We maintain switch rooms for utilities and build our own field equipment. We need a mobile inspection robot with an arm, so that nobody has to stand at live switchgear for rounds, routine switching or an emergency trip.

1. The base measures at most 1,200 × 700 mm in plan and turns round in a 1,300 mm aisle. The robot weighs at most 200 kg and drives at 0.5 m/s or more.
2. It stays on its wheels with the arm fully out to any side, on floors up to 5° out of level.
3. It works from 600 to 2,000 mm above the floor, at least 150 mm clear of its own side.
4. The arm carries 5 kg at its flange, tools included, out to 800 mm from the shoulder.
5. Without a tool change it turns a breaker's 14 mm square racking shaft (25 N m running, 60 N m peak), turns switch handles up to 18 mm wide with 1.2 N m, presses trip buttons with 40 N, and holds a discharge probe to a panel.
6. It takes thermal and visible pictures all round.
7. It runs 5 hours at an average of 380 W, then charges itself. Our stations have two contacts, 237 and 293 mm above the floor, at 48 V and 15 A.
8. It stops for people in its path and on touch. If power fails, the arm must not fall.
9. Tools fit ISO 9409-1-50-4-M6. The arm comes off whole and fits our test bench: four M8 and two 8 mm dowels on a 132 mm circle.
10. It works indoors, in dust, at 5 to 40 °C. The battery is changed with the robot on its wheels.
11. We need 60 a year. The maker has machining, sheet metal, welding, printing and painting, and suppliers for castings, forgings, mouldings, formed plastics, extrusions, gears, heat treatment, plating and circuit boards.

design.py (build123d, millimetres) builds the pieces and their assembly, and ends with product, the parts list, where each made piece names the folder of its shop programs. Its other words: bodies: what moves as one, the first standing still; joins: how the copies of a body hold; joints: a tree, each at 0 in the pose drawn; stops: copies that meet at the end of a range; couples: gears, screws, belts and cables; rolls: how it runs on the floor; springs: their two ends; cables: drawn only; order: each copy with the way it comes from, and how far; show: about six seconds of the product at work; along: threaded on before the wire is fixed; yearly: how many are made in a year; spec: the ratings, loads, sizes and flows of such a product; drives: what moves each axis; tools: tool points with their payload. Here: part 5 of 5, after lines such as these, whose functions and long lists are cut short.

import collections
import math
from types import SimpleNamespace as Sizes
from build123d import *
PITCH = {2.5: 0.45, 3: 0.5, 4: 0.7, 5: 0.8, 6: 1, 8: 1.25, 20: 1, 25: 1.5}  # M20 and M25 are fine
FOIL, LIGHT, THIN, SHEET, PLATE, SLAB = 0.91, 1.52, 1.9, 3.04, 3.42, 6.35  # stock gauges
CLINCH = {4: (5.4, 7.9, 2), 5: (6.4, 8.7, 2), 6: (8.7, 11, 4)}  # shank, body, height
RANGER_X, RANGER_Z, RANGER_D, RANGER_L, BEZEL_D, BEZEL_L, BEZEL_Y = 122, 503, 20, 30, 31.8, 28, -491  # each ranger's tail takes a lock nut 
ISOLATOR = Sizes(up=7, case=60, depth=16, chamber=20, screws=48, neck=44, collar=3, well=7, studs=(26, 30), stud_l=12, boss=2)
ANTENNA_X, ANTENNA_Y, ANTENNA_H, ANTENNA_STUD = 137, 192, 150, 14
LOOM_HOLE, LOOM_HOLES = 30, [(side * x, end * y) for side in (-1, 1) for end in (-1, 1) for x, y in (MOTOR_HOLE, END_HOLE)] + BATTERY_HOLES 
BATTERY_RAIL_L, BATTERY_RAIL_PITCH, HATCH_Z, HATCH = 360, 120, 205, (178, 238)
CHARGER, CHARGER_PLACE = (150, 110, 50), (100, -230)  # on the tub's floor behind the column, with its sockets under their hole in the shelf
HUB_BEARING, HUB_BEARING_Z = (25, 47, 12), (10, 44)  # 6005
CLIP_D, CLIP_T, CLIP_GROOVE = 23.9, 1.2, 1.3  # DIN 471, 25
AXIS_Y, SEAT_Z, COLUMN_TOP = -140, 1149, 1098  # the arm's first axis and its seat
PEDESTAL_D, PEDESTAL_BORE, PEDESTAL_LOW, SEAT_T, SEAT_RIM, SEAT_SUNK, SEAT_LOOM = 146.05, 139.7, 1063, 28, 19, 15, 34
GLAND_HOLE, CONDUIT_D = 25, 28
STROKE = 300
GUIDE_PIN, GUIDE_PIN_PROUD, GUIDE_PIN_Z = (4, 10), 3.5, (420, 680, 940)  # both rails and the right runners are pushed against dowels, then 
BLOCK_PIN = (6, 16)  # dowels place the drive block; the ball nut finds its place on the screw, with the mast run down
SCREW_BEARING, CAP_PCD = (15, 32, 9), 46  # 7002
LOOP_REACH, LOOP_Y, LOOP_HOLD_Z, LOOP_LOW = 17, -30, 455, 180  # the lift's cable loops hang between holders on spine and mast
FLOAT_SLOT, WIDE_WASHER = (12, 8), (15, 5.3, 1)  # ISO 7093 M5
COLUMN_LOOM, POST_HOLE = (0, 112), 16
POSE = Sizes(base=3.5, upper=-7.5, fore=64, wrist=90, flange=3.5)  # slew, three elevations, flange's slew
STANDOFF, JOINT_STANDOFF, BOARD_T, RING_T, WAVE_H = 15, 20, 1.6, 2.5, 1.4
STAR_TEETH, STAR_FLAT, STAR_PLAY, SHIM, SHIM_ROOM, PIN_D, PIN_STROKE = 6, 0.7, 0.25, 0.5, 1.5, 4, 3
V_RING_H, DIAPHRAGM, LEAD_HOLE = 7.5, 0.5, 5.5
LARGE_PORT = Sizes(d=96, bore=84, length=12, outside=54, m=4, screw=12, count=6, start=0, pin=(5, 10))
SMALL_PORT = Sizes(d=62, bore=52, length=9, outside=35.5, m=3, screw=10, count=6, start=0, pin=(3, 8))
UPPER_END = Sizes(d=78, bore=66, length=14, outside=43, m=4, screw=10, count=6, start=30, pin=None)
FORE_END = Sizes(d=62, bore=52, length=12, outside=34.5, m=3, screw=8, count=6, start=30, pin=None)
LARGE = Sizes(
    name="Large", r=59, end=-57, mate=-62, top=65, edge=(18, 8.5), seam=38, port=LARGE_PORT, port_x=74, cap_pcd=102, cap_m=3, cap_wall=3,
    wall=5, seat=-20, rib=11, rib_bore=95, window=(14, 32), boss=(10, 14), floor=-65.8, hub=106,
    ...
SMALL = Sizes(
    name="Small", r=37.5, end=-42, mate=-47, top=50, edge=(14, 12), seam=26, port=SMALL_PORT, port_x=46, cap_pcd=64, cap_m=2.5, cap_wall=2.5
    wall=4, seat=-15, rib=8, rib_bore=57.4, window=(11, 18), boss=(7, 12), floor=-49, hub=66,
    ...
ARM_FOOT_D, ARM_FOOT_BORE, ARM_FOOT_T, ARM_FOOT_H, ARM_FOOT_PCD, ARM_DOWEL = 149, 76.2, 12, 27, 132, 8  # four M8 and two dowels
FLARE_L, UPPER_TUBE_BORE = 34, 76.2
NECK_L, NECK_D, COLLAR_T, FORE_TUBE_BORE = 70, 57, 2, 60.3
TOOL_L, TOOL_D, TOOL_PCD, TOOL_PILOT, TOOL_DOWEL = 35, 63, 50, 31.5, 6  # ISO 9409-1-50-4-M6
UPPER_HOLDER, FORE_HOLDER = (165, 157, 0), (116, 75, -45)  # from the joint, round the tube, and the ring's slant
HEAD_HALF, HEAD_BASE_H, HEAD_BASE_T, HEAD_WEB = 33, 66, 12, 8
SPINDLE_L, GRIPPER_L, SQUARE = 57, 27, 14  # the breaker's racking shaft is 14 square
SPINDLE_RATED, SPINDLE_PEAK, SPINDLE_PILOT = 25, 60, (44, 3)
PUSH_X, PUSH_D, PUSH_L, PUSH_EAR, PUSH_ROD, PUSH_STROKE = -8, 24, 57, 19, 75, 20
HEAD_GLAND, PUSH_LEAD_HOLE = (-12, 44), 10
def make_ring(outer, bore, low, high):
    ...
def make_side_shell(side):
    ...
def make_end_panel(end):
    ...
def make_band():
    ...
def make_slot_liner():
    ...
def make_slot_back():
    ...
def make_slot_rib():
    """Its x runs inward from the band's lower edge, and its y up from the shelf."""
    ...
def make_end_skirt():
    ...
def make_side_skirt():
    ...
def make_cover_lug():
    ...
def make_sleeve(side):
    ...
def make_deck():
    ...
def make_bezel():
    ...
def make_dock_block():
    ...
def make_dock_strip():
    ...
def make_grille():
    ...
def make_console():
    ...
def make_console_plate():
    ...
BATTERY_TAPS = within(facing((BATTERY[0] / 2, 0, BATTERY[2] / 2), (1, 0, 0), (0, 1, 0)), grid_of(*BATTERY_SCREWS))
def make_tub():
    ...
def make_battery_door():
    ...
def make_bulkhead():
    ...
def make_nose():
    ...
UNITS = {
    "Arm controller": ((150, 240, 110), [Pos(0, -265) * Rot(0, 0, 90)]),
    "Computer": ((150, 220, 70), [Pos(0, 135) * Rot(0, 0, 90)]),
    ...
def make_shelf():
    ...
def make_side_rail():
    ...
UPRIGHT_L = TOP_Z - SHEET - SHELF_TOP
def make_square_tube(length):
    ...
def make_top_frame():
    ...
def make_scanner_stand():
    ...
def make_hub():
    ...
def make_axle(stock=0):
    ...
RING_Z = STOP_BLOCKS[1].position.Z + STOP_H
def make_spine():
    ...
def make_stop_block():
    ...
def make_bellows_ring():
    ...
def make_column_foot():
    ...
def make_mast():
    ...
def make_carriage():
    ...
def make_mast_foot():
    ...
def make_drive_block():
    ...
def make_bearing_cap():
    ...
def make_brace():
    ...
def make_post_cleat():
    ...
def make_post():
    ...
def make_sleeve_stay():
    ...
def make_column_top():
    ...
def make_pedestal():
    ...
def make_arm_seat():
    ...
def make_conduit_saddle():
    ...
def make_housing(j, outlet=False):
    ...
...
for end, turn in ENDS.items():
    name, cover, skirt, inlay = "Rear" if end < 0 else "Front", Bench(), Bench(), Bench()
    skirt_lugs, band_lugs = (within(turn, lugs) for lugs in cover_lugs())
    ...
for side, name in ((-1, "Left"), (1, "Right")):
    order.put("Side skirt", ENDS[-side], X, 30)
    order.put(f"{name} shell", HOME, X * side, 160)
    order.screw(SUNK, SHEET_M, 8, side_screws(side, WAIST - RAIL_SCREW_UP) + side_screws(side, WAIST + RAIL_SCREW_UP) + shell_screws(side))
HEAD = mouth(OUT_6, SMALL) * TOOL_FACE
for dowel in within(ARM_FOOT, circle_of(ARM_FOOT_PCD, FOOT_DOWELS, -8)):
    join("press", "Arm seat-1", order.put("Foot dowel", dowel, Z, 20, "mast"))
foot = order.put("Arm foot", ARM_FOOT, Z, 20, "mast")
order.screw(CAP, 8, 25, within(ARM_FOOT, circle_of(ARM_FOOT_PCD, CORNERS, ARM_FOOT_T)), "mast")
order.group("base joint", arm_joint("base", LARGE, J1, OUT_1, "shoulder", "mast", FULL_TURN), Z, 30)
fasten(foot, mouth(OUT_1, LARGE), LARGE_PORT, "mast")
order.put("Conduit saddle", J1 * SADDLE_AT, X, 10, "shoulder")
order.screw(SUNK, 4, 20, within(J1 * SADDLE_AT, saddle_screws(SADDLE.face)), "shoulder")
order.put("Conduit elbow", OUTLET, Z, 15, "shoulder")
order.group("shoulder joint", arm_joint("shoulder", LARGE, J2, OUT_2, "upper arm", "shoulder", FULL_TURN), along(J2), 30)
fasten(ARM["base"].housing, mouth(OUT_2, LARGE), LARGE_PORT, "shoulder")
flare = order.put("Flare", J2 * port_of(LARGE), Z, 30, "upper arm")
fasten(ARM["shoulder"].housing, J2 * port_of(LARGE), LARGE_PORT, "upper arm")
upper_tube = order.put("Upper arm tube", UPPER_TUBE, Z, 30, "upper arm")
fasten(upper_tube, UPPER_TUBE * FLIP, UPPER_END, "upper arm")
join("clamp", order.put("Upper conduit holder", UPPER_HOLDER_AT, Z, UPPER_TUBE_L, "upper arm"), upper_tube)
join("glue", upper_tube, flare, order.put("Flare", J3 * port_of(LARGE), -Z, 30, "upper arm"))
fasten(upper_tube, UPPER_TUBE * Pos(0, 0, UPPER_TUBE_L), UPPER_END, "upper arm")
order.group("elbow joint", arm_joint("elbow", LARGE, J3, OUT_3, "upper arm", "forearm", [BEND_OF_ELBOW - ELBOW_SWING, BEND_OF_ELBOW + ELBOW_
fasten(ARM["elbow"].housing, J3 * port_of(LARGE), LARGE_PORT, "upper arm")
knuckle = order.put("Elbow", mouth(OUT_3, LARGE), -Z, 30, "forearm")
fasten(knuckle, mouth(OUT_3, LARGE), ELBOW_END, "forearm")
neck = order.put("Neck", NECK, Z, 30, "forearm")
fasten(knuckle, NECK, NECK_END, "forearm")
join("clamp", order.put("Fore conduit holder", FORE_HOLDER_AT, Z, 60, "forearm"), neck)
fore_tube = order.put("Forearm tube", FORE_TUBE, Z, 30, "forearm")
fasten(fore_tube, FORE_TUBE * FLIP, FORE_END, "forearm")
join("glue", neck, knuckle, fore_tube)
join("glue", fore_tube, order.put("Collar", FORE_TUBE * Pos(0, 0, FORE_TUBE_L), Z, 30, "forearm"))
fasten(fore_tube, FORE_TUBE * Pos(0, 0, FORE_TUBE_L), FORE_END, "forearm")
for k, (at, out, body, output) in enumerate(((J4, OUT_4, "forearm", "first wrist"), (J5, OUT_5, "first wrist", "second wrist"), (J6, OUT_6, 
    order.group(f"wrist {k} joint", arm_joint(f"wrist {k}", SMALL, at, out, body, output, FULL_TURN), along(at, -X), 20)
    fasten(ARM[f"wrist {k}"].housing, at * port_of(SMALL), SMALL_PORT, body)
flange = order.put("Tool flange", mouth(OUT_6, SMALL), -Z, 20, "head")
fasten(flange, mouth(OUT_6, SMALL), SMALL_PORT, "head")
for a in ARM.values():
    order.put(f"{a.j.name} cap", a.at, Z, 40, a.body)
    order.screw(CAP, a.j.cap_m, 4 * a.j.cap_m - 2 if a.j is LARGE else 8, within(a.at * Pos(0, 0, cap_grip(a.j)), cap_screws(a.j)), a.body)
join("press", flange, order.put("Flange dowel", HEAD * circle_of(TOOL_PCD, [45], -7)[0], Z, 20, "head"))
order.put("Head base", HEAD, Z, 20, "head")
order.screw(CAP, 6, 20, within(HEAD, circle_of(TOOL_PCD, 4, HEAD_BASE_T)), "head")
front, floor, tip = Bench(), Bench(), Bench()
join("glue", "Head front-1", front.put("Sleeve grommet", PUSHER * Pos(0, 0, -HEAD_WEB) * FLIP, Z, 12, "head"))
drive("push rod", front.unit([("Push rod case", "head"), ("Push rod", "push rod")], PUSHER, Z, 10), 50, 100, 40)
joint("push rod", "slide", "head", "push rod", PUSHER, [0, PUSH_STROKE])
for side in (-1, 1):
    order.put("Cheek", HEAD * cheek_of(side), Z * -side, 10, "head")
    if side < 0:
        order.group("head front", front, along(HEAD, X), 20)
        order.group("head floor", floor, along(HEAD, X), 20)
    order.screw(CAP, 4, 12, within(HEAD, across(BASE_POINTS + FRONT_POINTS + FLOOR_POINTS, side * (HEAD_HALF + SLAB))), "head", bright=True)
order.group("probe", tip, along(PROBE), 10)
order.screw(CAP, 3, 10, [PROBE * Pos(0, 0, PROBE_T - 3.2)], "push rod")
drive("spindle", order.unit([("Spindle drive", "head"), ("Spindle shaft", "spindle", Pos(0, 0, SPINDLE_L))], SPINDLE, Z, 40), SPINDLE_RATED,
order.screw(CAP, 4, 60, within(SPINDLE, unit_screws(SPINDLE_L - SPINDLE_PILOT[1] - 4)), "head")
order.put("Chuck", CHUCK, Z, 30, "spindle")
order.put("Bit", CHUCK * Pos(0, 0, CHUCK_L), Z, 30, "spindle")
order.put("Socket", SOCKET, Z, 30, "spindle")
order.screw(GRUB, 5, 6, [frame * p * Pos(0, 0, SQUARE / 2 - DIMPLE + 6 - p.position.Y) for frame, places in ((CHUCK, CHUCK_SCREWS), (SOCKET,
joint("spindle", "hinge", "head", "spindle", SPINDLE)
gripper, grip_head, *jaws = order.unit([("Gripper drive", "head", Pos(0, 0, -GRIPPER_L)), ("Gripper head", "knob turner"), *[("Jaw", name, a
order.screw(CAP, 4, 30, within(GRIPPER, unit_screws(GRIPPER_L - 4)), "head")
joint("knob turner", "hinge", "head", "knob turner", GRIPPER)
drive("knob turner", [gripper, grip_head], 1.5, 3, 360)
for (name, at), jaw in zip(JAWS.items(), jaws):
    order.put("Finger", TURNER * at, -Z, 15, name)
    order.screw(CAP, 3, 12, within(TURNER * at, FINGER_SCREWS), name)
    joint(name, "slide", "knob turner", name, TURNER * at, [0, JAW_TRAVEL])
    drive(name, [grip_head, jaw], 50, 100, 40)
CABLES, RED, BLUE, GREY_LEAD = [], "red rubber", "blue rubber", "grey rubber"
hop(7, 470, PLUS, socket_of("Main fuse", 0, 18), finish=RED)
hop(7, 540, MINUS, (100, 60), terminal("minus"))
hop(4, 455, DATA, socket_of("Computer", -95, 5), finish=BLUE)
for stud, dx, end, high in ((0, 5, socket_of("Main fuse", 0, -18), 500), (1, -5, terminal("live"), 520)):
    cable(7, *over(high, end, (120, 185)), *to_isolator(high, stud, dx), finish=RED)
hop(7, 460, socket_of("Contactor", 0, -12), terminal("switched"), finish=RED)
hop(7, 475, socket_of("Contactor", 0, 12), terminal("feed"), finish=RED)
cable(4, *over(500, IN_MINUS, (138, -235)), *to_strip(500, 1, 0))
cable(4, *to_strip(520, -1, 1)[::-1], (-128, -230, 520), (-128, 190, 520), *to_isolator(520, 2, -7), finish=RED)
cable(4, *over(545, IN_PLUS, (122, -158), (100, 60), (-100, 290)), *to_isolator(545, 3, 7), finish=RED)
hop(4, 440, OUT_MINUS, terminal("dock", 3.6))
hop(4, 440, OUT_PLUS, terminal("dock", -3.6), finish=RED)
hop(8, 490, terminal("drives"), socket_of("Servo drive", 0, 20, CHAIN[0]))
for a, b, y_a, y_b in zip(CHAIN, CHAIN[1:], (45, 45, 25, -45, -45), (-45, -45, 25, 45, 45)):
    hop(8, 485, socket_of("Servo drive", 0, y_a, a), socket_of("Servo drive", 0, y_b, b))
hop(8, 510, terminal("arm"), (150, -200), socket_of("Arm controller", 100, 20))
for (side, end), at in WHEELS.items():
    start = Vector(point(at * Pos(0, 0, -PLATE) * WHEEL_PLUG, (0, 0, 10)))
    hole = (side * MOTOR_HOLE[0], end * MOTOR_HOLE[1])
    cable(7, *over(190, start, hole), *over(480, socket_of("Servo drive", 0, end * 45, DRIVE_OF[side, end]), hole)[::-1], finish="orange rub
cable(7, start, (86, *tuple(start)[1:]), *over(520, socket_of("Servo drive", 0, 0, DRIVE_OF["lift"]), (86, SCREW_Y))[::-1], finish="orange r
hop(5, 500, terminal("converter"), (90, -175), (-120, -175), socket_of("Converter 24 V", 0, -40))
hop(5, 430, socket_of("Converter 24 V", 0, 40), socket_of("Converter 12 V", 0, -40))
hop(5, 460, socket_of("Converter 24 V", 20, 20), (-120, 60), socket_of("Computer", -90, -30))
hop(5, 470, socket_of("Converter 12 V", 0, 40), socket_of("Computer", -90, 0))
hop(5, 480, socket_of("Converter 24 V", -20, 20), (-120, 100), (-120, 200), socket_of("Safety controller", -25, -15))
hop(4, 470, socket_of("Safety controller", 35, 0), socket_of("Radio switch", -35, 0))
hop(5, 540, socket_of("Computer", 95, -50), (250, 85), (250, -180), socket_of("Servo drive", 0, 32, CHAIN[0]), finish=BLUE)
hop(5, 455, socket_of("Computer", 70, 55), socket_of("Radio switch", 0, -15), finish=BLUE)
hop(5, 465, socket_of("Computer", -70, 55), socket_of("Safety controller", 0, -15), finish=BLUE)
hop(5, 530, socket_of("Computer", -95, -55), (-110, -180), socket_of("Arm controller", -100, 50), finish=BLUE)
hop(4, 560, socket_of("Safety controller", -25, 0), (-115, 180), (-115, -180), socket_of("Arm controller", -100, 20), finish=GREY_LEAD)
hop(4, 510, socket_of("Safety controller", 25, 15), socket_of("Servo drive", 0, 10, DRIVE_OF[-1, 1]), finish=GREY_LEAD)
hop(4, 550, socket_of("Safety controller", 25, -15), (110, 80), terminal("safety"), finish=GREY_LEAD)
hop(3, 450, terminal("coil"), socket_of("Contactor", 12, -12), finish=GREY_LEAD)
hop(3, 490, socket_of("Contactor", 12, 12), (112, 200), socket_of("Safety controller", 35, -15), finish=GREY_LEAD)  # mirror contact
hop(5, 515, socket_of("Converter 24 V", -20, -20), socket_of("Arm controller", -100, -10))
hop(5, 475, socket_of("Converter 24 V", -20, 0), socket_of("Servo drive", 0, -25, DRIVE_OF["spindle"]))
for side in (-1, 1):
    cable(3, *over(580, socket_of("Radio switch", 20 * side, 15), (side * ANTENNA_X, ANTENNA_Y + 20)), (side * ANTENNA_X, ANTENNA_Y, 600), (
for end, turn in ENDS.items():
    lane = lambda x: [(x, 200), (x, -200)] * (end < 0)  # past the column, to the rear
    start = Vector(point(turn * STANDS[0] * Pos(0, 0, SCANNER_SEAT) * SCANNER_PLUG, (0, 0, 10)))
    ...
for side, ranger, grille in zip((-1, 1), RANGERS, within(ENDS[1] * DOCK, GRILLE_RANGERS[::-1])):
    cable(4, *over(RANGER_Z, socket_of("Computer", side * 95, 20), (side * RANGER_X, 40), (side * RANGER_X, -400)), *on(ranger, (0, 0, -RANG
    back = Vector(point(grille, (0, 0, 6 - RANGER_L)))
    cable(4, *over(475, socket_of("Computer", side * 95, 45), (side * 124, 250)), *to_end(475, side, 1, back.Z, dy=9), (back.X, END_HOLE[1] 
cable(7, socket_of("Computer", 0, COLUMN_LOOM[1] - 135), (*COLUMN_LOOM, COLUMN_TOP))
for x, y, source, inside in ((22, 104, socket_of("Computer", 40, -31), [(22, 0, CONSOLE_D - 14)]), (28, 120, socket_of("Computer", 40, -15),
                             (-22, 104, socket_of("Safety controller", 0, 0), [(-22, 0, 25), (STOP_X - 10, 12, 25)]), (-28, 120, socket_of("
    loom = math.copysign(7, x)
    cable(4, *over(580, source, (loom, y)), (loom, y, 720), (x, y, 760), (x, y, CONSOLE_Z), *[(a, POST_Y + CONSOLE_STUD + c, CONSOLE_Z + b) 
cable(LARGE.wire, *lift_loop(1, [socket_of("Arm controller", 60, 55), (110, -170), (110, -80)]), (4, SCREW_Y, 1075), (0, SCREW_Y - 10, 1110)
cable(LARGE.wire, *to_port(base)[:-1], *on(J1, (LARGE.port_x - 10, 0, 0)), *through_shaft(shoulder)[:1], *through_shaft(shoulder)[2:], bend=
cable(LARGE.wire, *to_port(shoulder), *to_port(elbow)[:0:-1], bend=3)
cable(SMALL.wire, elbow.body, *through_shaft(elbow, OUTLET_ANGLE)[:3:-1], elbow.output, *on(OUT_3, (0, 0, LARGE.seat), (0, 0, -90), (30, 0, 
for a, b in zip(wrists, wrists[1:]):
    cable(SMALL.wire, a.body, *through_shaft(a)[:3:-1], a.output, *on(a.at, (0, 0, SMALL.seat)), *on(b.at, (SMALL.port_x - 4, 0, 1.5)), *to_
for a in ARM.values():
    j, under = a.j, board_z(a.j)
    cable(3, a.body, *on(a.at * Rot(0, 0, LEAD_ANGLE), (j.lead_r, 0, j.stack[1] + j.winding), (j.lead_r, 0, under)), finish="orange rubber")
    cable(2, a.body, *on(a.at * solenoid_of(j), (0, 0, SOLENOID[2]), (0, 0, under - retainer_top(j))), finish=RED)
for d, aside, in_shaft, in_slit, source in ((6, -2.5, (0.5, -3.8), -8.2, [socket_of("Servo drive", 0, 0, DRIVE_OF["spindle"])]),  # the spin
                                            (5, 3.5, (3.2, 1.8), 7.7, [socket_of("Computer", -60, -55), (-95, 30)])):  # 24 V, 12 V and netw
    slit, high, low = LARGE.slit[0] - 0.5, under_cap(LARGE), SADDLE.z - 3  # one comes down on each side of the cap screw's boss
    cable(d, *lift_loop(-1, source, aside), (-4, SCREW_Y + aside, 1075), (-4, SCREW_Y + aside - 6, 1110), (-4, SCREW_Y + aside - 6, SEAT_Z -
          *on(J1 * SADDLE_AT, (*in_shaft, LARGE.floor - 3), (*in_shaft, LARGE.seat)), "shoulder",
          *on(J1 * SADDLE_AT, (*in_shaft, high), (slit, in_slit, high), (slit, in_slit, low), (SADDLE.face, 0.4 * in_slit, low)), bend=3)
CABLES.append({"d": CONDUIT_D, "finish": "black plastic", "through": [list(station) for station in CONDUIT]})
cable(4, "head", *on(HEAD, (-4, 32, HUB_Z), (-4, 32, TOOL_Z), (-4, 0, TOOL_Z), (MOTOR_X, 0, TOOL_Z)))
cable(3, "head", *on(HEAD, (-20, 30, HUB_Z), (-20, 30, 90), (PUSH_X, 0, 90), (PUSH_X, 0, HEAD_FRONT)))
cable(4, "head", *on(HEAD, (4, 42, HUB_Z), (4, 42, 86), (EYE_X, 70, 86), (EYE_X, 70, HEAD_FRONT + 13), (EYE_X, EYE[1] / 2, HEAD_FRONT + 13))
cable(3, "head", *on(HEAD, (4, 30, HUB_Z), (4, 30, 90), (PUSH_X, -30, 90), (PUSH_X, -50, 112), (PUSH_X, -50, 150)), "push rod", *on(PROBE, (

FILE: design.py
# Supply rails
#   48 V, 80 A fuse, from the 50 Ah battery through the isolator's first pole; its CAN lead tells the computer charge, cell voltages and temperatures.
#     The dock's strips feed the charger with 15 A through the second pole, so that OFF leaves all rails dead on the dock too. The charger lives on
#     the dock's supply alone and gives 12.5 A at up to 54.75 V, through the power board's ideal diode, which needs no supply to conduct:
#     a flat battery charges too, and off the dock the strips are dead.
#     The safety controller reads the charger's voltage; the dock stops its current before the robot leaves.
#   48 V switched by the contactor, for the power stages only: six servo drives on the bus (15 A, 40 A peak each) for the four
#     wheel motors, the lift motor and the spindle, each with its encoder and brake in the motor lead; and the arm controller (15 A fuse).
#     The computer's network lead joins that bus at its first drive, the safety controller's lead at its fourth.
#     To close it, the safety controller sees the mirror contact shut, charges the rail through 22 ohm (2.2 A at most; 5 mF in 0.5 s),
#     and gives the coil current once the rail reads within 3 V of the battery. A welded contactor, or a rail that doesn't rise in 1 s, bars the start.
#   48 V, 12.5 A, from the arm controller through the three large joint boards: two cores of 1.5 mm2 on XT30 plugs (15 A, 30 A peak), and a CAN pair.
#   48 V, 5 A fuse on the elbow's board, through the three wrist boards: four cores of 0.5 mm2 on Pico-Lock plugs (6.5 A), whose housings go on
#     after the crimped cores are threaded. The controller shares these two currents out among the axes.
#     Each board drives its motor, reads both encoder rings, and holds its 24 V brake solenoid open with pulses of half duty.
#     The CAN pair ends in 120 ohm at the arm controller and on the last wrist's board, the only one whose solder jumper is closed.
#   24 V, 15 A, from the first converter, ahead of the contactor: the logic of the arm controller and, along their bus, of the servo drives; fans;
#     safety controller, and through it radio switch, scanners and the drives' brakes;
#     computer, and through it rangers, camera head, and by the tools' signal lead the tool hub, with gripper and push rod.
#   12 V, 10 A, from the second converter by way of the computer: screen and lidar; stereo camera and probe by way of the tool hub.
#   Stop buttons, bumpers and scanners reach the safety controller on two channels. For a scanner it has all axes ramp down and stand under power,
#     with the contactor closed, and the job goes on when the field is free (stop category 2). For a button or bumper it also opens the contactor's
#     coil after 0.5 s, so that the brakes close at rest (stop category 1); the controllers run on. If the supply fails at speed, the arm's brake clutches slip.


# ================================================================ what is made and what is bought
def made(material, finish, *names):
    return {name: {"folder": name.lower().replace(" ", "_"), "material": material, "finish": finish} for name in names}


def bought(name, material, finish, grams, threads=()):
    return {"bought": name, "material": material, "finish": finish, "grams": grams, **({"threads": list(threads)} if threads else {})}


def thread(male, d, start, end, pitch=None):
    return [{"male": male, "d": d, "pitch": pitch or PITCH[d], "from": [0, 0, start], "to": [0, 0, end]}]


def taps(places, m, depth):
    return [{"male": False, "d": m, "pitch": PITCH[m], "from": point(p), "to": point(p, (0, 0, -depth))} for p in places]


def sold_as(name, **parts):
    """The parts of one bought unit: material, finish, grams and threads of each."""
    return {part.replace("_", " "): bought(name, *facts) for part, facts in parts.items()}


def standoff(m, length, grams):
    flats, stud = STANDOFFS[m]
    return {f"Standoff M{m}x{length}": bought(f"brass spacer pillar M{m}, {length} high, with a stud of {stud}, hexagon {flats}", "brass", "brass", grams, thread(True, m, 0, -stud) + thread(False, m, length, length - 8))}


def switch(name, sold, top, colour):
    parts = {"body": ("PA6", BLACK, 14, thread(True, SWITCH_D, -SWITCH_NECK, -0.5, 1.5)), top: ("PA6", colour, 14), "nut": ("PA6", "grey plastic", 4, thread(False, SWITCH_D, 0, 6, 1.5)), "contacts": ("PA6", "grey plastic", 28)}
    return {f"{name} {part}": bought(sold, *facts) for part, facts in parts.items()}


SILVER, GREY, PALE_BLUE, WHITE, DARK = "#b9bcb6 paint", "#5a5c5b paint", "#8fb4cc paint", "#e9eae6 paint", "#303234 paint"
BLACK, ANODISED = "#1b1c1d plastic", "#161718 anodised"
STEEL, ALUMINIUM, EXTRUDED = "mild steel S235", "aluminium 6061-T6", "aluminium 6063-T6"


def joint_pieces(j):
    size, g, s = j.name, j.grams, j.spring
    gear = f"strain wave reducer size {j.gear}, 100 to 1, {j.rated} N m, hollow, with crossed roller bearing"
    motor = f"frameless torque motor {j.motor}"
    parts = {
        "gear ring": bought(gear, "bearing steel", "ground steel", g.ring),
        "flexspline": bought(gear, "alloy steel", "bright steel", g.cup),
        "circular spline": bought(gear, "bearing steel", "ground steel", g.out, taps(output_screws(j, j.gear_face), j.m, 2.5 * j.m)),
        "wave generator": bought(gear, "bearing steel", "grey steel", g.cam),
        "stator": bought(motor, "electrical steel", "grey steel", g.stack),
        "windings": bought(motor, "copper", "copper", g.coils),
        "rotor": bought(motor, "steel and magnets", "nickel", g.rotor),
        "bearing inner ring": {"bought": f"BEARING {j.bearing_name}"},
        "bearing outer ring": {"bought": f"BEARING {j.bearing_name}"},
        "motor encoder ring": bought(f"magnetic encoder ring {j.rings[0]} x {j.hub_d}, incremental", "ferrite", BLACK, j.rings[0] / 5),
        "output encoder ring": bought(f"magnetic encoder ring {j.rings[1]} x {j.tube[0]} on a steel hub, absolute", "steel and ferrite", BLACK, j.rings[1] / 6),
        "read head": bought(f"encoder read head 3.3 V for rings of {j.rings[0]} and {j.rings[1]}", "epoxy", BLACK, 1),
        "wave washer": {**bought(f"wave spring washer for a bearing, {j.wave.d} x {j.wave.bore} x {j.wave.t}, {j.wave.newtons} N", "spring steel", "bright steel", j.wave.newtons / 80), "flexible": True},
        "brake spring": bought(f"nested wave spring {s.d} x {s.bore}, {s.turns} turns of {s.t} with {s.waves} waves, {s.free} free, {s.newtons} N as fitted", "stainless spring steel", "bright steel", round(s.newtons / 75, 1)),
        "brake shim": bought(f"shim ring {j.hub_d} x {j.shim} x {SHIM}, steel", "steel", "bright steel", j.shim / 30),
        "brake circlip": {**bought(f"shaft circlip DIN 471 {j.hub_d} x {j.clip[1]}, groove {j.clip[0]} x {j.clip[2]}", "spring steel", "blackened steel", j.hub_d / 16), "flexible": True},
        "tube bush": bought(f"plain bush {j.tube[0]} x {j.bush[0]} x {j.bush[1]}, steel-backed, PTFE-lined", "steel and PTFE", "grey steel", j.bush[0] * j.bush[1] / 45),
        "shaft seal": bought(f"V-ring seal for a {j.waist} mm shaft", "rubber NBR", "black rubber", j.waist / 12),
        "seal": bought(f"axial lip seal {j.hub} x {2 * j.r - 1:g} x 2", "rubber NBR", "black rubber", j.r / 15),
    }
    return {
        **{f"{size} {part}": facts for part, facts in parts.items()},
        **made("aluminium A356", GREY, f"{size} housing"),
        **made("resin", PALE_BLUE, f"{size} cap"),
        **made(ALUMINIUM, "aluminium", f"{size} output", f"{size} carrier", f"{size} cable tube"),
        **made("steel C45", "grey steel", f"{size} rotor shaft"),
        **made("phosphor bronze", "bronze", f"{size} friction washer"),
        **made("stainless steel 304", "bright steel", f"{size} brake star", f"{size} grease disc", f"{size} retainer"),
        **made("FR4", "green plastic", f"{size} joint board"),
    }


UNIT_RATINGS = {
    "Arm controller": ("arm controller 48 V 600 W, DC supply, with a separate logic supply and safety inputs", 4200), "Computer": ("fanless computer 24 V 60 W, with inertial sensor", 2600),
    "Safety controller": ("two-channel safety controller 24 V 5 W", 400), "Radio switch": ("Ethernet switch with radio 24 V 8 W", 350),
    "Servo drive": ("servo drive 48 V 15 A, 40 A peak, with a separate logic supply, brake output, safe stop and safe torque off", 480), "Converter 24 V": ("DC converter 48 V to 24 V 360 W", 500),
    "Converter 12 V": ("DC converter 48 V to 12 V 120 W", 400), "Contactor": ("DC contactor 48 V 100 A, coil 48 V, with mirror contact", 330), "Main fuse": ("fuse 80 A 58 V in its holder", 90),
    "Charger": ("battery charger for 15 lithium iron phosphate cells, steps 48 V up and down, draws 15 A at most, gives 12.5 A up to 54.75 V", 1200),
}
PIECES = {
    **made("ABS", SILVER, "Left shell", "Right shell", "Rear panel", "Front panel", "Band", "Left sleeve", "Right sleeve"),
    **made("ABS", "#2b2d2b plastic", "End skirt", "Side skirt"),
    **made("ABS", "#08090a plastic", "Slot liner", "Slot back", "Slot rib"),
    **made("aluminium 5052-H32", SILVER, "Deck"),
    **made("aluminium 5052-H32", DARK, "Grille", "Console plate"),
    **made("ABS", BLACK, "Cover lug"),
    **made("PETG", "#8fa9b4 plastic", "Console"),
    **made("acetal (POM)", BLACK, "Dock block"),
    **made("brass C360", "brass", "Dock strip"),
    **made(STEEL, DARK, "Tub", "Battery rail", "Battery door", "Bulkhead", "Nose", "Shelf", "Side rail", "Upright", "Top frame", "Scanner stand", "Brace", "Post", "Post cleat", "Sleeve stay"),
    **made(STEEL, "zinc steel", "Bearing cap", "Bellows ring"),
    **made("steel C45", "blackened steel", "Axle"),
    **made(EXTRUDED, "aluminium", "Spine", "Mast"),
    **made(ALUMINIUM, "aluminium", "Bezel", "Hub", "Column foot", "Carriage", "Stop block", "Mast foot", "Drive block", "Column top", "Pedestal", "Arm seat", "Arm foot",
           "Flare", "Upper arm tube", "Neck", "Forearm tube", "Collar", "Tool flange", "Probe plate"),
    **made("aluminium A356", GREY, "Elbow", "Base housing"),
    **made(ALUMINIUM, ANODISED, "Head base", "Cheek", "Head front", "Head floor", "Finger", "Conduit saddle"),
    **made("alloy steel 42CrMo4", "#8a7a5e nickel", "Chuck"),
    **made("alloy steel 42CrMo4", "#c4bd92 zinc steel", "Bit"),
    **made("alloy steel 42CrMo4", "blackened steel", "Socket"),
    **made("FR4", "green plastic", "Power board"),
    **joint_pieces(LARGE),
    **joint_pieces(SMALL),

    **SCREWS,
    **{name: bought(sold, "aluminium", "#3c4043 paint", grams) for name, (sold, grams) in UNIT_RATINGS.items()},
    **standoff(2.5, JOINT_STANDOFF, 2), **standoff(3, 15, 3), **standoff(4, 15, 5), **standoff(4, 20, 7), **standoff(5, 20, 9),
    "Tapping screw": {"bought": "TAPPING 2.9x9.5"},
    "Wide washer": bought("large or penny washer ISO7093 M5, 15 x 1, zinc steel", "mild steel", "zinc steel", 1.2),
    "Foot dowel": {"bought": "ISO2338 8x16"},
    "Flange dowel": {"bought": "ISO2338 6x14"},
    **{name: {"bought": f"ISO2338 {d}x{length}"} for name, (d, length) in (("Guide dowel", GUIDE_PIN), ("Block dowel", BLOCK_PIN), ("Port dowel 5", LARGE_PORT.pin), ("Port dowel 3", SMALL_PORT.pin))},
    "Wheel bearing inner ring": {"bought": "BEARING 6005"},
    "Wheel bearing outer ring": {"bought": "BEARING 6005"},
    "Circlip": {**bought("shaft circlip DIN 471 25 x 1.2, groove 23.9 x 1.3", "spring steel", "blackened steel", 1.8), "flexible": True},
    "Large grommet": bought("open grommet for a 30 mm hole in 3 mm sheet", "rubber EPDM", "black rubber", 2),
    "Small grommet": bought("open grommet for a 16 mm hole in 3 mm sheet", "rubber EPDM", "black rubber", 1),
    "Sleeve grommet": bought("sleeve grommet for a 10 mm hole, 8 long", "rubber EPDM", "black rubber", 0.4),
    "Lead grommet": bought("sleeve grommet for a 5.5 mm hole, 6 long", "silicone", "black rubber", 0.2),
    "Ring terminal": bought("ring terminal M4 for 4 mm2", "copper", "tin", 2),
    **sold_as("planetary gear servo motor 48 V 200 W, 70 to 1, 40 N m, with encoder and spring brake",
              Wheel_drive=("steel and aluminium", DARK, 2800, taps(GEARBOX_HOLES, 5, 12)), Wheel_drive_shaft=("steel", "bright steel", 70)),
    **sold_as("solid rubber wheel 230 x 70, 150 kg", Rim=("aluminium", DARK, 650), Tyre=("rubber", "black rubber", 1800)),
    **sold_as("profile rail and carriage 15, standard, 560 long, 11.4 kN", Rail=("bearing steel", "ground steel", 810), Runner=("bearing steel", "ground steel", 180, taps(RUNNER_TAPS, 4, 5.5))),
    **sold_as("ball screw and nut 20 x 5, thread 400 long, 15.2 kN",
              Ball_screw=("bearing steel", "bright steel", 990, thread(True, SCREW_BEARING[0], -JOURNAL_L, -2 * SCREW_BEARING[2], 1)), Ball_nut=("bearing steel", "grey steel", 338)),
    **sold_as("angular contact ball bearing 7002, 15 x 32 x 9", Screw_bearing_inner_ring=("bearing steel", "ground steel", 10), Screw_bearing_outer_ring=("bearing steel", "ground steel", 20)),
    **sold_as("servo motor 48 V 400 W, 1.27 N m, with absolute encoder and spring brake", Lift_motor=("steel and aluminium", DARK, 1850), Lift_motor_shaft=("steel", "bright steel", 50)),
    "Lock nut": bought("self-locking bearing nut M15x1 with nylon insert, 24 x 8.6", "steel", "zinc steel", 14, thread(False, SCREW_BEARING[0], 0, LOCK_NUT_H, 1)),
    "Coupling": bought("disc coupling 14 to 12 with clamp hubs, 6 N m", "aluminium", "aluminium", 65),
    "Buffer": bought("rubber buffer 15 x 6, M4 stud", "rubber", "black rubber", 4, thread(True, 4, 0, -10)),
    "Bellows": bought("round bellows 146 x 136, 60 to 360 long, with cuffs, and in each fold a ring of 0.8 spring wire that keeps fingers out", "rubber-coated cloth", "black rubber", 145),
    "Loop holder": bought("cable holder with strap for a 14 mm bundle, M4 stud", "PA6", BLACK, 4, thread(True, 4, 0, -6)),
    "Battery": bought("lithium iron phosphate battery 48 V 50 Ah, with protection board, thermistors and CAN port", "steel case", "#27405c paint", 26000, taps(BATTERY_TAPS, 8, 14)),
    **sold_as("axial fan 80 x 80 x 25 with brushless motor, 24 V 2.4 W", Fan_frame=("PBT", BLACK, 44), Fan_rotor=("PBT", "dark grey plastic", 30)),
    "Fan filter": bought("filter guard for an 80 mm fan, with mat and M4 inserts", "ABS", BLACK, 25, taps(FILTER_TAPS, 4, 8)),
    "Scanner": bought("laser scanner 270 degrees, 24 V 5 W", "aluminium", BLACK, 350),
    "Ranger": bought("ultrasonic ranger M20x1, 24 V 1 W", "PBT", BLACK, 25, thread(True, RANGER_D, -RANGER_L, 0, 1)),
    "Ranger nut": bought("hex lock nut M20x1, 24 across flats, 3 high", "brass", "nickel", 5, thread(False, RANGER_D, 0, 3, 1)),
    "Antenna": bought("rod antenna 2.4 and 5 GHz, M8 stud", "PA6", BLACK, 45, thread(True, 8, 0, -ANTENNA_STUD)),
    "Antenna nut": {"bought": "ISO4032 M8"},
    **{f"Clinch nut M{m}": {"bought": f"CLINCH M{m}"} for m in CLINCH},
    "Bumper": bought("safety edge 504 long, 24 V, on its carrier", "aluminium and EPDM", BLACK, 420, taps(BUMPER_TAPS, 5, 11)),
    **switch("Stop button", "emergency stop mushroom switch for a 22 mm hole, 2 NC, 24 V 3 A", "head", "red plastic"),
    **sold_as("two-pole battery isolator switch 60 V 100 A, flange 60 square, four M8 studs", Isolator_body=("PA6", BLACK, 60, taps(ISOLATOR_TAPS, 4, 8)), Isolator_knob=("PA6", "red plastic", 10),
              Isolator_contacts=("PA6 and copper", BLACK, 120), Isolator_stud=("copper", "tin", 9, thread(True, 8, 0, ISOLATOR.stud_l))),
    "Isolator nut": {"bought": "ISO4032 M8"},
    "Cable lug": bought("bare ring terminal M8, crimped", "copper", "tin", 4.5),
    "Screen": bought("touch screen 7 inch, 12 V 6 W", "glass and aluminium", "#0d1114 plastic", 380, taps(SCREEN_TAPS, 3, 8)),
    "Lidar": bought("3D lidar 12 V 7 W", "aluminium", DARK, 265),
    **sold_as("pan-tilt head with worm-geared servo motors, thermal and zoom cameras, 24 V 30 W", Camera_base=("aluminium", WHITE, 1100, taps(PAN_TAPS, 5, 12)), Camera_yoke=("aluminium", WHITE, 1300), Camera_pods=("aluminium", WHITE, 2200),
              Camera_window=("glass", "#15191a plastic", 30), Thermal_lens=("germanium", "#c9a94e paint", 8), Zoom_lens=("glass", "#1a2430 plastic", 8), Spot_lens=("glass", "#9fb2bd plastic", 0.2)),
    "Conduit gland": bought("conduit fitting M25x1.5 for 28 mm corrugated conduit", "PA6", BLACK, 24, thread(True, GLAND_HOLE, -GLAND_THREAD, 0)),
    "Conduit elbow": bought("swivel elbow fitting M25x1.5 for 28 mm corrugated conduit", "PA6", BLACK, 36, thread(True, GLAND_HOLE, -ELBOW_GLAND_THREAD, 0)),
    "Tool hub": bought("I/O hub 24 V 2 W with Ethernet switch, RS-485 and four fused sockets", "aluminium", ANODISED, 45, taps(HUB_TAPS, 3, 6)),
    "Gland nut": bought("hex lock nut M25x1.5, 30 across flats, 3.5 high", "brass", "nickel", 8, thread(False, GLAND_HOLE, 0, 3.5)),
    "Upper conduit holder": bought("conduit clip with strap, for an 86 mm arm", "PA6", BLACK, 32),
    "Fore conduit holder": bought("conduit clip with strap, for a 69 mm arm", "PA6", BLACK, 28),
    **sold_as("brake solenoid 24 V 2 W, spring-applied pin, 3 mm stroke", Brake_solenoid=("steel", "zinc steel", 9), Brake_pin=("hardened steel", "bright steel", 0.6)),
    **sold_as(f"planetary nutrunner with flat servo motor 48 V 70 W, 300 to 1, {SPINDLE_RATED} N m continuous, {SPINDLE_PEAK} N m peak, with torque sensor and brake", Spindle_drive=("steel and aluminium", ANODISED, 1150), Spindle_shaft=("alloy steel", "blackened steel", 70)),
    **sold_as("rotary gripper with servo motors, 24 V 30 W, 2 x 10 mm, 50 N", Gripper_drive=("aluminium", ANODISED, 420), Gripper_head=("aluminium", ANODISED, 290), Jaw=("steel", "blackened steel", 30, taps(JAW_TAPS, 3, JAW[2]))),
    **sold_as("electric push rod actuator 24 V 10 W, 20 mm, 50 N", Push_rod_case=("aluminium", ANODISED, 110), Push_rod=("stainless steel", "bright steel", 20, thread(False, 3, PUSH_ROD, PUSH_ROD - 9))),
    "Probe": bought("partial discharge probe 12 V 1 A, RS-485", "stainless steel", "bright steel", 40, taps(PROBE_SCREWS, 2.5, 6)),
    **sold_as("stereo camera 12 V 4 W", Stereo_camera=("aluminium", "aluminium", 70, taps(EYE_TAPS, 3, 6)), Stereo_camera_glass=("glass", "#15191a plastic", 4)),
}


def copies(piece, shape):
    return [place * shape for place in PLACES[piece]]


if __name__ == "__main__":
    assembly = Compound(children=[
        *copies("Tub", make_tub()),  # Tub
        *copies("Bulkhead", make_bulkhead()),  # Bulkhead
        *copies("Nose", make_nose()),  # Nose
        *copies("Clinch nut M6", make_clinch_nut(6)),  # Clinch nut M6
        *copies("Fan filter", make_fan_filter()),  # Fan filter
        *copies("Fan frame", make_fan_frame()),  # Fan frame
        *copies("Fan rotor", make_fan_rotor()),  # Fan rotor
        *copies("Bumper", make_bumper()),  # Bumper
        *copies("Hub", make_hub()),  # Hub
        *copies("Wheel bearing inner ring", make_race(HUB_BEARING, inner=True)),  # Wheel bearing inner ring
        *copies("Wheel bearing outer ring", make_race(HUB_BEARING, inner=False)),  # Wheel bearing outer ring
        *copies("Axle", make_axle()),  # Axle
        *copies("Circlip", make_circlip(CLIP_D, CLIP_T)),  # Circlip
        *copies("Wheel drive", make_wheel_drive()),  # Wheel drive
        *copies("Wheel drive shaft", make_wheel_shaft()),  # Wheel drive shaft
        *copies("Rim", make_rim()),  # Rim
        *copies("Tyre", make_tyre()),  # Tyre
        *copies("Battery", make_battery()),  # Battery
        *copies("Battery rail", make_square_tube(BATTERY_RAIL_L)),  # Battery rail
        *copies("Battery door", make_battery_door()),  # Battery door
        *copies("Charger", make_unit(CHARGER)),  # Charger
        *copies("Shelf", make_shelf()),  # Shelf
        *copies("Side rail", make_side_rail()),  # Side rail
        *copies("Upright", make_square_tube(UPRIGHT_L)),  # Upright
        *copies("Top frame", make_top_frame()),  # Top frame
        *copies("Clinch nut M5", make_clinch_nut(5)),  # Clinch nut M5
        *copies("Large grommet", make_bush(LOOM_HOLE, SHEET)),  # Large grommet
        *copies("Standoff M3x15", make_standoff(3, 15)),  # Standoff M3x15
        *copies("Power board", make_power_board()),  # Power board
        *copies("Arm controller", make_unit(UNITS["Arm controller"][0])),  # Arm controller
        *copies("Computer", make_unit(UNITS["Computer"][0])),  # Computer
        *copies("Safety controller", make_unit(UNITS["Safety controller"][0])),  # Safety controller
        *copies("Radio switch", make_unit(UNITS["Radio switch"][0])),  # Radio switch
        *copies("Converter 24 V", make_unit(UNITS["Converter 24 V"][0])),  # Converter 24 V
        *copies("Converter 12 V", make_unit(UNITS["Converter 12 V"][0])),  # Converter 12 V
        *copies("Contactor", make_unit(UNITS["Contactor"][0])),  # Contactor
        *copies("Main fuse", make_unit(UNITS["Main fuse"][0])),  # Main fuse
        *copies("Servo drive", make_unit(UNITS["Servo drive"][0])),  # Servo drive
        *copies("Scanner stand", make_scanner_stand()),  # Scanner stand
        *copies("Scanner", make_scanner()),  # Scanner
        *copies("Spine", make_spine()),  # Spine
        *copies("Guide dowel", make_dowel(*GUIDE_PIN)),  # Guide dowel
        *copies("Block dowel", make_dowel(*BLOCK_PIN)),  # Block dowel
        *copies("Column foot", make_column_foot()),  # Column foot
        *copies("Rail", make_rail()),  # Rail
        *copies("Runner", make_runner()),  # Runner
        *copies("Stop block", make_stop_block()),  # Stop block
        *copies("Buffer", make_buffer()),  # Buffer
        *copies("Carriage", make_carriage()),  # Carriage
        *copies("Drive block", make_drive_block()),  # Drive block
        *copies("Screw bearing inner ring", make_race(SCREW_BEARING, inner=True)),  # Screw bearing inner ring
        *copies("Screw bearing outer ring", make_race(SCREW_BEARING, inner=False)),  # Screw bearing outer ring
        *copies("Bearing cap", make_bearing_cap()),  # Bearing cap
        *copies("Ball screw", make_ball_screw()),  # Ball screw
        *copies("Ball nut", make_ball_nut()),  # Ball nut
        *copies("Mast foot", make_mast_foot()),  # Mast foot
        *copies("Lock nut", make_lock_nut()),  # Lock nut
        *copies("Coupling", make_coupling()),  # Coupling
        *copies("Lift motor", make_lift_motor()),  # Lift motor
        *copies("Lift motor shaft", make_lift_shaft()),  # Lift motor shaft
        *copies("Mast", make_mast()),  # Mast
        *copies("Loop holder", make_stud_holder(4, LOOP_REACH, 14, 2, 10)),  # Loop holder
        *copies("Brace", make_brace()),  # Brace
        *copies("Post cleat", make_post_cleat()),  # Post cleat
        *copies("Wide washer", make_ring(*WIDE_WASHER[:2], 0, WIDE_WASHER[2])),  # Wide washer
        *copies("Deck", make_deck()),  # Deck
        *copies("Bellows ring", make_bellows_ring()),  # Bellows ring
        *copies("Bellows", make_bellows()),  # Bellows
        *copies("Post", make_post()),  # Post
        *copies("Sleeve stay", make_sleeve_stay()),  # Sleeve stay
        *copies("Clinch nut M4", make_clinch_nut(4)),  # Clinch nut M4
        *copies("Small grommet", make_bush(POST_HOLE, SHEET)),  # Small grommet
        *copies("Column top", make_column_top()),  # Column top
        *copies("Camera base", make_pan_base()),  # Camera base
        *copies("Camera yoke", make_yoke()),  # Camera yoke
        *copies("Camera pods", make_pods()),  # Camera pods
        *copies("Camera window", make_pod_glass()),  # Camera window
        *copies("Thermal lens", make_lens(30)),  # Thermal lens
        *copies("Zoom lens", make_lens(44)),  # Zoom lens
        *copies("Spot lens", make_lens(8)),  # Spot lens
        *copies("Arm seat", make_arm_seat()),  # Arm seat
        *copies("Conduit gland", make_gland()),  # Conduit gland
        *copies("Conduit elbow", make_elbow_gland()),  # Conduit elbow
        *copies("Gland nut", make_nut(GLAND_HOLE, 30, 3.5)),  # Gland nut
        *copies("Pedestal", make_pedestal()),  # Pedestal
        *copies("Standoff M4x15", make_standoff(4, 15)),  # Standoff M4x15
        *copies("Standoff M4x20", make_standoff(4, 20)),  # Standoff M4x20
        *copies("Left sleeve", make_sleeve(-1)),  # Left sleeve
        *copies("Right sleeve", make_sleeve(1)),  # Right sleeve
        *copies("Antenna", make_antenna()),  # Antenna
        *copies("Antenna nut", make_nut(8, 13, 6.8)),  # Antenna nut
        *copies("Standoff M5x20", make_standoff(5, 20)),  # Standoff M5x20
        *copies("Console", make_console()),  # Console
        *copies("Console plate", make_console_plate()),  # Console plate
        *copies("Screen", make_screen()),  # Screen
        *copies("Stop button body", make_switch_body()),  # Stop button body
        *copies("Stop button head", make_stop_head()),  # Stop button head
        *copies("Stop button nut", make_ring(29, SWITCH_D, 0, 6)),  # Stop button nut
        *copies("Stop button contacts", make_switch_contacts()),  # Stop button contacts
        *copies("Lidar", make_lidar()),  # Lidar
        *copies("Tapping screw", make_tapping_screw()),  # Tapping screw
        *copies("End skirt", make_end_skirt()),  # End skirt
        *copies("Cover lug", make_cover_lug()),  # Cover lug
        *copies("Dock block", make_dock_block()),  # Dock block
        *copies("Dock strip", make_dock_strip()),  # Dock strip
        *copies("Ring terminal", make_ring_terminal()),  # Ring terminal
        *copies("Slot liner", make_slot_liner()),  # Slot liner
        *copies("Slot back", make_slot_back()),  # Slot back
        *copies("Slot rib", make_slot_rib()),  # Slot rib
        *copies("Band", make_band()),  # Band
        *copies("Rear panel", make_end_panel(-1)),  # Rear panel
        *copies("Bezel", make_bezel()),  # Bezel
        *copies("Ranger", make_ranger()),  # Ranger
        *copies("Grille", make_grille()),  # Grille
        *copies("Ranger nut", make_nut(RANGER_D, 24, 3)),  # Ranger nut
        *copies("Isolator body", make_isolator_body()),  # Isolator body
        *copies("Isolator knob", make_isolator_knob()),  # Isolator knob
        *copies("Isolator nut", make_nut(8, 13, 6.8)),  # Isolator nut
        *copies("Isolator contacts", make_isolator_contacts()),  # Isolator contacts
        *copies("Isolator stud", make_isolator_stud()),  # Isolator stud
        *copies("Cable lug", make_cable_lug()),  # Cable lug
        *copies("Front panel", make_end_panel(1)),  # Front panel
        *copies("Side skirt", make_side_skirt()),  # Side skirt
        *copies("Left shell", make_side_shell(-1)),  # Left shell
        *copies("Right shell", make_side_shell(1)),  # Right shell
        *copies("Foot dowel", make_dowel(ARM_DOWEL, 16)),  # Foot dowel
        *copies("Arm foot", make_arm_foot()),  # Arm foot
        *copies("Large carrier", make_carrier(LARGE)),  # Large carrier
        *copies("Large bearing inner ring", make_race(LARGE.bearing, inner=True)),  # Large bearing inner ring
        *copies("Large bearing outer ring", make_race(LARGE.bearing, inner=False)),  # Large bearing outer ring
        *copies("Large retainer", make_retainer(LARGE)),  # Large retainer
        *copies("Lead grommet", make_sleeve_grommet(LEAD_HOLE, 6)),  # Lead grommet
        *copies("Large stator", make_stator(LARGE)),  # Large stator
        *copies("Large windings", make_windings(LARGE)),  # Large windings
        *copies("Large rotor", make_rotor(LARGE)),  # Large rotor
        *copies("Large rotor shaft", make_rotor_shaft(LARGE)),  # Large rotor shaft
        *copies("Large tube bush", make_tube_bush(LARGE)),  # Large tube bush
        *copies("Large brake spring", make_brake_spring(LARGE)),  # Large brake spring
        *copies("Large brake shim", make_ring(LARGE.shim, LARGE.hub_d, 0, SHIM)),  # Large brake shim
        *copies("Large friction washer", make_friction_washer(LARGE)),  # Large friction washer
        *copies("Large brake star", make_star(LARGE)),  # Large brake star
        *copies("Large brake circlip", make_circlip(*LARGE.clip[:2])),  # Large brake circlip
        *copies("Large grease disc", make_grease_disc(LARGE)),  # Large grease disc
        *copies("Large shaft seal", make_shaft_seal(LARGE)),  # Large shaft seal
        *copies("Large motor encoder ring", make_motor_ring(LARGE)),  # Large motor encoder ring
        *copies("Brake solenoid", make_solenoid()),  # Brake solenoid
        *copies("Brake pin", make_brake_pin()),  # Brake pin
        *copies("Standoff M2.5x20", make_standoff(2.5, JOINT_STANDOFF)),  # Standoff M2.5x20
        *copies("Large housing", make_housing(LARGE)),  # Large housing
        *copies("Base housing", make_housing(LARGE, outlet=True)),  # Base housing
        *copies("Conduit saddle", make_conduit_saddle()),  # Conduit saddle
        *copies("Large gear ring", make_gear_ring(LARGE)),  # Large gear ring
        *copies("Large flexspline", make_flexspline(LARGE)),  # Large flexspline
        *copies("Large circular spline", make_gear_output(LARGE)),  # Large circular spline
        *copies("Large wave generator", make_wave_generator(LARGE)),  # Large wave generator
        *copies("Large wave washer", make_bearing_washer(LARGE)),  # Large wave washer
        *copies("Large seal", make_seal(LARGE)),  # Large seal
        *copies("Large output", make_output(LARGE)),  # Large output
        *copies("Large cable tube", make_cable_tube(LARGE)),  # Large cable tube
        *copies("Large output encoder ring", make_output_ring(LARGE)),  # Large output encoder ring
        *copies("Large read head", make_read_head(LARGE)),  # Large read head
        *copies("Large joint board", make_joint_board(LARGE)),  # Large joint board
        *copies("Port dowel 5", make_dowel(*LARGE_PORT.pin)),  # Port dowel 5
        *copies("Flare", make_flare()),  # Flare
        *copies("Upper arm tube", make_arm_tube(UPPER_END, UPPER_TUBE_BORE, UPPER_TUBE_L)),  # Upper arm tube
        *copies("Upper conduit holder", make_holder(UPPER_END.outside, UPPER_HOLDER[2])),  # Upper conduit holder
        *copies("Elbow", make_elbow()),  # Elbow
        *copies("Neck", make_neck()),  # Neck
        *copies("Fore conduit holder", make_holder(FORE_END.outside, FORE_HOLDER[2])),  # Fore conduit holder
        *copies("Forearm tube", make_arm_tube(FORE_END, FORE_TUBE_BORE, FORE_TUBE_L)),  # Forearm tube
        *copies("Collar", make_collar()),  # Collar
        *copies("Small carrier", make_carrier(SMALL)),  # Small carrier
        *copies("Small bearing inner ring", make_race(SMALL.bearing, inner=True)),  # Small bearing inner ring
        *copies("Small bearing outer ring", make_race(SMALL.bearing, inner=False)),  # Small bearing outer ring
        *copies("Small retainer", make_retainer(SMALL)),  # Small retainer
        *copies("Small stator", make_stator(SMALL)),  # Small stator
        *copies("Small windings", make_windings(SMALL)),  # Small windings
        *copies("Small rotor", make_rotor(SMALL)),  # Small rotor
        *copies("Small rotor shaft", make_rotor_shaft(SMALL)),  # Small rotor shaft
        *copies("Small tube bush", make_tube_bush(SMALL)),  # Small tube bush
        *copies("Small brake spring", make_brake_spring(SMALL)),  # Small brake spring
        *copies("Small brake shim", make_ring(SMALL.shim, SMALL.hub_d, 0, SHIM)),  # Small brake shim
        *copies("Small friction washer", make_friction_washer(SMALL)),  # Small friction washer
        *copies("Small brake star", make_star(SMALL)),  # Small brake star
        *copies("Small brake circlip", make_circlip(*SMALL.clip[:2])),  # Small brake circlip
        *copies("Small grease disc", make_grease_disc(SMALL)),  # Small grease disc
        *copies("Small shaft seal", make_shaft_seal(SMALL)),  # Small shaft seal
        *copies("Small motor encoder ring", make_motor_ring(SMALL)),  # Small motor encoder ring
        *copies("Small housing", make_housing(SMALL)),  # Small housing
        *copies("Small gear ring", make_gear_ring(SMALL)),  # Small gear ring
        *copies("Small flexspline", make_flexspline(SMALL)),  # Small flexspline
        *copies("Small circular spline", make_gear_output(SMALL)),  # Small circular spline
        *copies("Small wave generator", make_wave_generator(SMALL)),  # Small wave generator
        *copies("Small wave washer", make_bearing_washer(SMALL)),  # Small wave washer
        *copies("Small seal", make_seal(SMALL)),  # Small seal
        *copies("Small output", make_output(SMALL)),  # Small output
        *copies("Small cable tube", make_cable_tube(SMALL)),  # Small cable tube
        *copies("Small output encoder ring", make_output_ring(SMALL)),  # Small output encoder ring
        *copies("Small read head", make_read_head(SMALL)),  # Small read head
        *copies("Small joint board", make_joint_board(SMALL)),  # Small joint board

        *copies("Port dowel 3", make_dowel(*SMALL_PORT.pin)),  # Port dowel 3
        *copies("Tool flange", make_tool_flange()),  # Tool flange
        *copies("Large cap", make_cap(LARGE)),  # Large cap
        *copies("Small cap", make_cap(SMALL)),  # Small cap
        *copies("Flange dowel", make_dowel(TOOL_DOWEL, 14)),  # Flange dowel
        *copies("Head base", make_head_base()),  # Head base
        *copies("Head front", make_head_front()),  # Head front
        *copies("Sleeve grommet", make_sleeve_grommet(PUSH_LEAD_HOLE, HEAD_WEB)),  # Sleeve grommet
        *copies("Stereo camera", make_stereo_camera()),  # Stereo camera
        *copies("Stereo camera glass", make_camera_glass()),  # Stereo camera glass
        *copies("Tool hub", make_tool_hub()),  # Tool hub
        *copies("Push rod case", make_push_case()),  # Push rod case
        *copies("Push rod", make_push_rod()),  # Push rod
        *copies("Head floor", make_head_floor()),  # Head floor
        *copies("Cheek", make_cheek()),  # Cheek
        *copies("Probe plate", make_probe_plate()),  # Probe plate
        *copies("Probe", make_probe()),  # Probe
        *copies("Spindle drive", make_tool_drive(SPINDLE_L, SPINDLE_PILOT)),  # Spindle drive
        *copies("Spindle shaft", make_spindle_shaft()),  # Spindle shaft
        *copies("Chuck", make_chuck()),  # Chuck
        *copies("Bit", make_bit()),  # Bit
        *copies("Socket", make_socket()),  # Socket
        *copies("Gripper drive", make_tool_drive(GRIPPER_L)),  # Gripper drive
        *copies("Gripper head", make_grip_head()),  # Gripper head
        *copies("Jaw", make_jaw()),  # Jaw
        *copies("Finger", make_finger()),  # Finger
        *copies("Sunk screw M3x8", make_screw(SUNK, 3, 8)),  # Sunk screw M3x8
        *copies("Sunk screw M3x10", make_screw(SUNK, 3, 10)),  # Sunk screw M3x10
        *copies("Sunk screw M4x10", make_screw(SUNK, 4, 10)),  # Sunk screw M4x10
        *copies("Sunk screw M4x12", make_screw(SUNK, 4, 12)),  # Sunk screw M4x12
        *copies("Sunk screw M4x16", make_screw(SUNK, 4, 16)),  # Sunk screw M4x16
        *copies("Sunk screw M4x20", make_screw(SUNK, 4, 20)),  # Sunk screw M4x20
        *copies("Sunk screw M5x16", make_screw(SUNK, 5, 16)),  # Sunk screw M5x16
        *copies("Sunk screw M8x25", make_screw(SUNK, 8, 25)),  # Sunk screw M8x25
        *copies("Set screw M5x6", make_screw(GRUB, 5, 6)),  # Set screw M5x6
        *copies("Bright cap screw M3x12", make_screw(CAP, 3, 12)),  # Bright cap screw M3x12
        *copies("Bright cap screw M4x12", make_screw(CAP, 4, 12)),  # Bright cap screw M4x12
        *copies("Cap screw M2.5x6", make_screw(CAP, 2.5, 6)),  # Cap screw M2.5x6
        *copies("Cap screw M2.5x8", make_screw(CAP, 2.5, 8)),  # Cap screw M2.5x8
        *copies("Cap screw M2.5x10", make_screw(CAP, 2.5, 10)),  # Cap screw M2.5x10
        *copies("Cap screw M3x6", make_screw(CAP, 3, 6)),  # Cap screw M3x6
        *copies("Cap screw M3x8", make_screw(CAP, 3, 8)),  # Cap screw M3x8
        *copies("Cap screw M3x10", make_screw(CAP, 3, 10)),  # Cap screw M3x10
        *copies("Cap screw M3x12", make_screw(CAP, 3, 12)),  # Cap screw M3x12
        *copies("Cap screw M3x25", make_screw(CAP, 3, 25)),  # Cap screw M3x25
        *copies("Cap screw M4x6", make_screw(CAP, 4, 6)),  # Cap screw M4x6
        *copies("Cap screw M4x8", make_screw(CAP, 4, 8)),  # Cap screw M4x8
        *copies("Cap screw M4x10", make_screw(CAP, 4, 10)),  # Cap screw M4x10
        *copies("Cap screw M4x12", make_screw(CAP, 4, 12)),  # Cap screw M4x12
        *copies("Cap screw M4x16", make_screw(CAP, 4, 16)),  # Cap screw M4x16
        *copies("Cap screw M4x30", make_screw(CAP, 4, 30)),  # Cap screw M4x30
        *copies("Cap screw M4x35", make_screw(CAP, 4, 35)),  # Cap screw M4x35
        *copies("Cap screw M4x60", make_screw(CAP, 4, 60)),  # Cap screw M4x60
        *copies("Cap screw M5x8", make_screw(CAP, 5, 8)),  # Cap screw M5x8
        *copies("Cap screw M5x10", make_screw(CAP, 5, 10)),  # Cap screw M5x10
        *copies("Cap screw M5x12", make_screw(CAP, 5, 12)),  # Cap screw M5x12
        *copies("Cap screw M5x16", make_screw(CAP, 5, 16)),  # Cap screw M5x16
        *copies("Cap screw M5x20", make_screw(CAP, 5, 20)),  # Cap screw M5x20
        *copies("Cap screw M6x12", make_screw(CAP, 6, 12)),  # Cap screw M6x12
        *copies("Cap screw M6x16", make_screw(CAP, 6, 16)),  # Cap screw M6x16
        *copies("Cap screw M6x20", make_screw(CAP, 6, 20)),  # Cap screw M6x20
        *copies("Cap screw M6x25", make_screw(CAP, 6, 25)),  # Cap screw M6x25
        *copies("Cap screw M6x40", make_screw(CAP, 6, 40)),  # Cap screw M6x40
        *copies("Cap screw M8x16", make_screw(CAP, 8, 16)),  # Cap screw M8x16
        *copies("Cap screw M8x20", make_screw(CAP, 8, 20)),  # Cap screw M8x20
        *copies("Cap screw M8x25", make_screw(CAP, 8, 25)),  # Cap screw M8x25
    ])

product = {
    "name": "Switchgear room operating robot",
    "yearly": 60,
    "pieces": PIECES,
    "bodies": dict(BODIES),
    "joins": JOINS,
    "joints": JOINTS,
    "stops": [{"joint": "lift", "at": at, "between": ["Carriage-1", buffer]} for at, buffer in zip((0, STROKE), BUFFERS)],
    # The bellows closes the column under the raised pedestal. Its cuffs are bonded to ring and pedestal, and it stretches with next to no force
    "springs": [{"copy": "Bellows-1", "from": ["base", [0, AXIS_Y, RING_Z + SHEET]], "to": ["mast", [0, AXIS_Y, PEDESTAL_LOW]]}],
    "couples": COUPLES,
    "drives": DRIVES,
    "tools": [{"on": "Tool flange-1", "at": point(HEAD), "payload_kg": 5}],
    "rolls": {"along": [0, 1, 0], "wheels": [[name, f"Tyre-{k}"] for k, name in enumerate(WHEEL_NAMES.values(), 1)]},
    "cables": CABLES,
    "order": list(order),
    "show": [
        {"move": {"roll": 200, "camera pan": 90, "camera tilt": -15}, "seconds": 0.7},
        {"move": {"roll": 400, "lift": 200}, "seconds": 0.8},
        {"move": {"base axis": 30, "shoulder axis": -35, "elbow axis": 55, "wrist 1 axis": 20, "wrist 2 axis": 30}, "seconds": 1.1},
        {"move": {"jaw 1": 8, "jaw 2": 8}, "seconds": 0.3},
        {"move": {"knob turner": 90}, "seconds": 0.5},
        {"move": {"jaw 1": 0, "jaw 2": 0}, "seconds": 0.2},
        {"move": {"base axis": 90 - POSE.base, "wrist 2 axis": -POSE.flange, "wrist 3 axis": 90, "camera tilt": 10}, "seconds": 1},
        {"move": {"push rod": PUSH_STROKE}, "seconds": 0.3},
        {"move": {"push rod": 0, "shoulder axis": 10, "elbow axis": 45, "wrist 1 axis": 55, "wrist 2 axis": -90 - POSE.flange, "wrist 3 axis": 0}, "seconds": 1.2},
        {"move": {"spindle": 360}, "seconds": 1, "steady": True},
    ],
    "spec": {
        "grams": 166000,
        "volts": 48,  # no IP number: the fans are filtered and the joints have lip seals, but covers and caps have no gaskets
        "watts": 380,
        "run_hours": 5,
        "loads": [{"joint": "spindle", "newton_metres": SPINDLE_PEAK}],
        "mates": [["Tool flange-1", "PCD 50"], ["Arm seat-1", "PCD 132"]],
    },
}
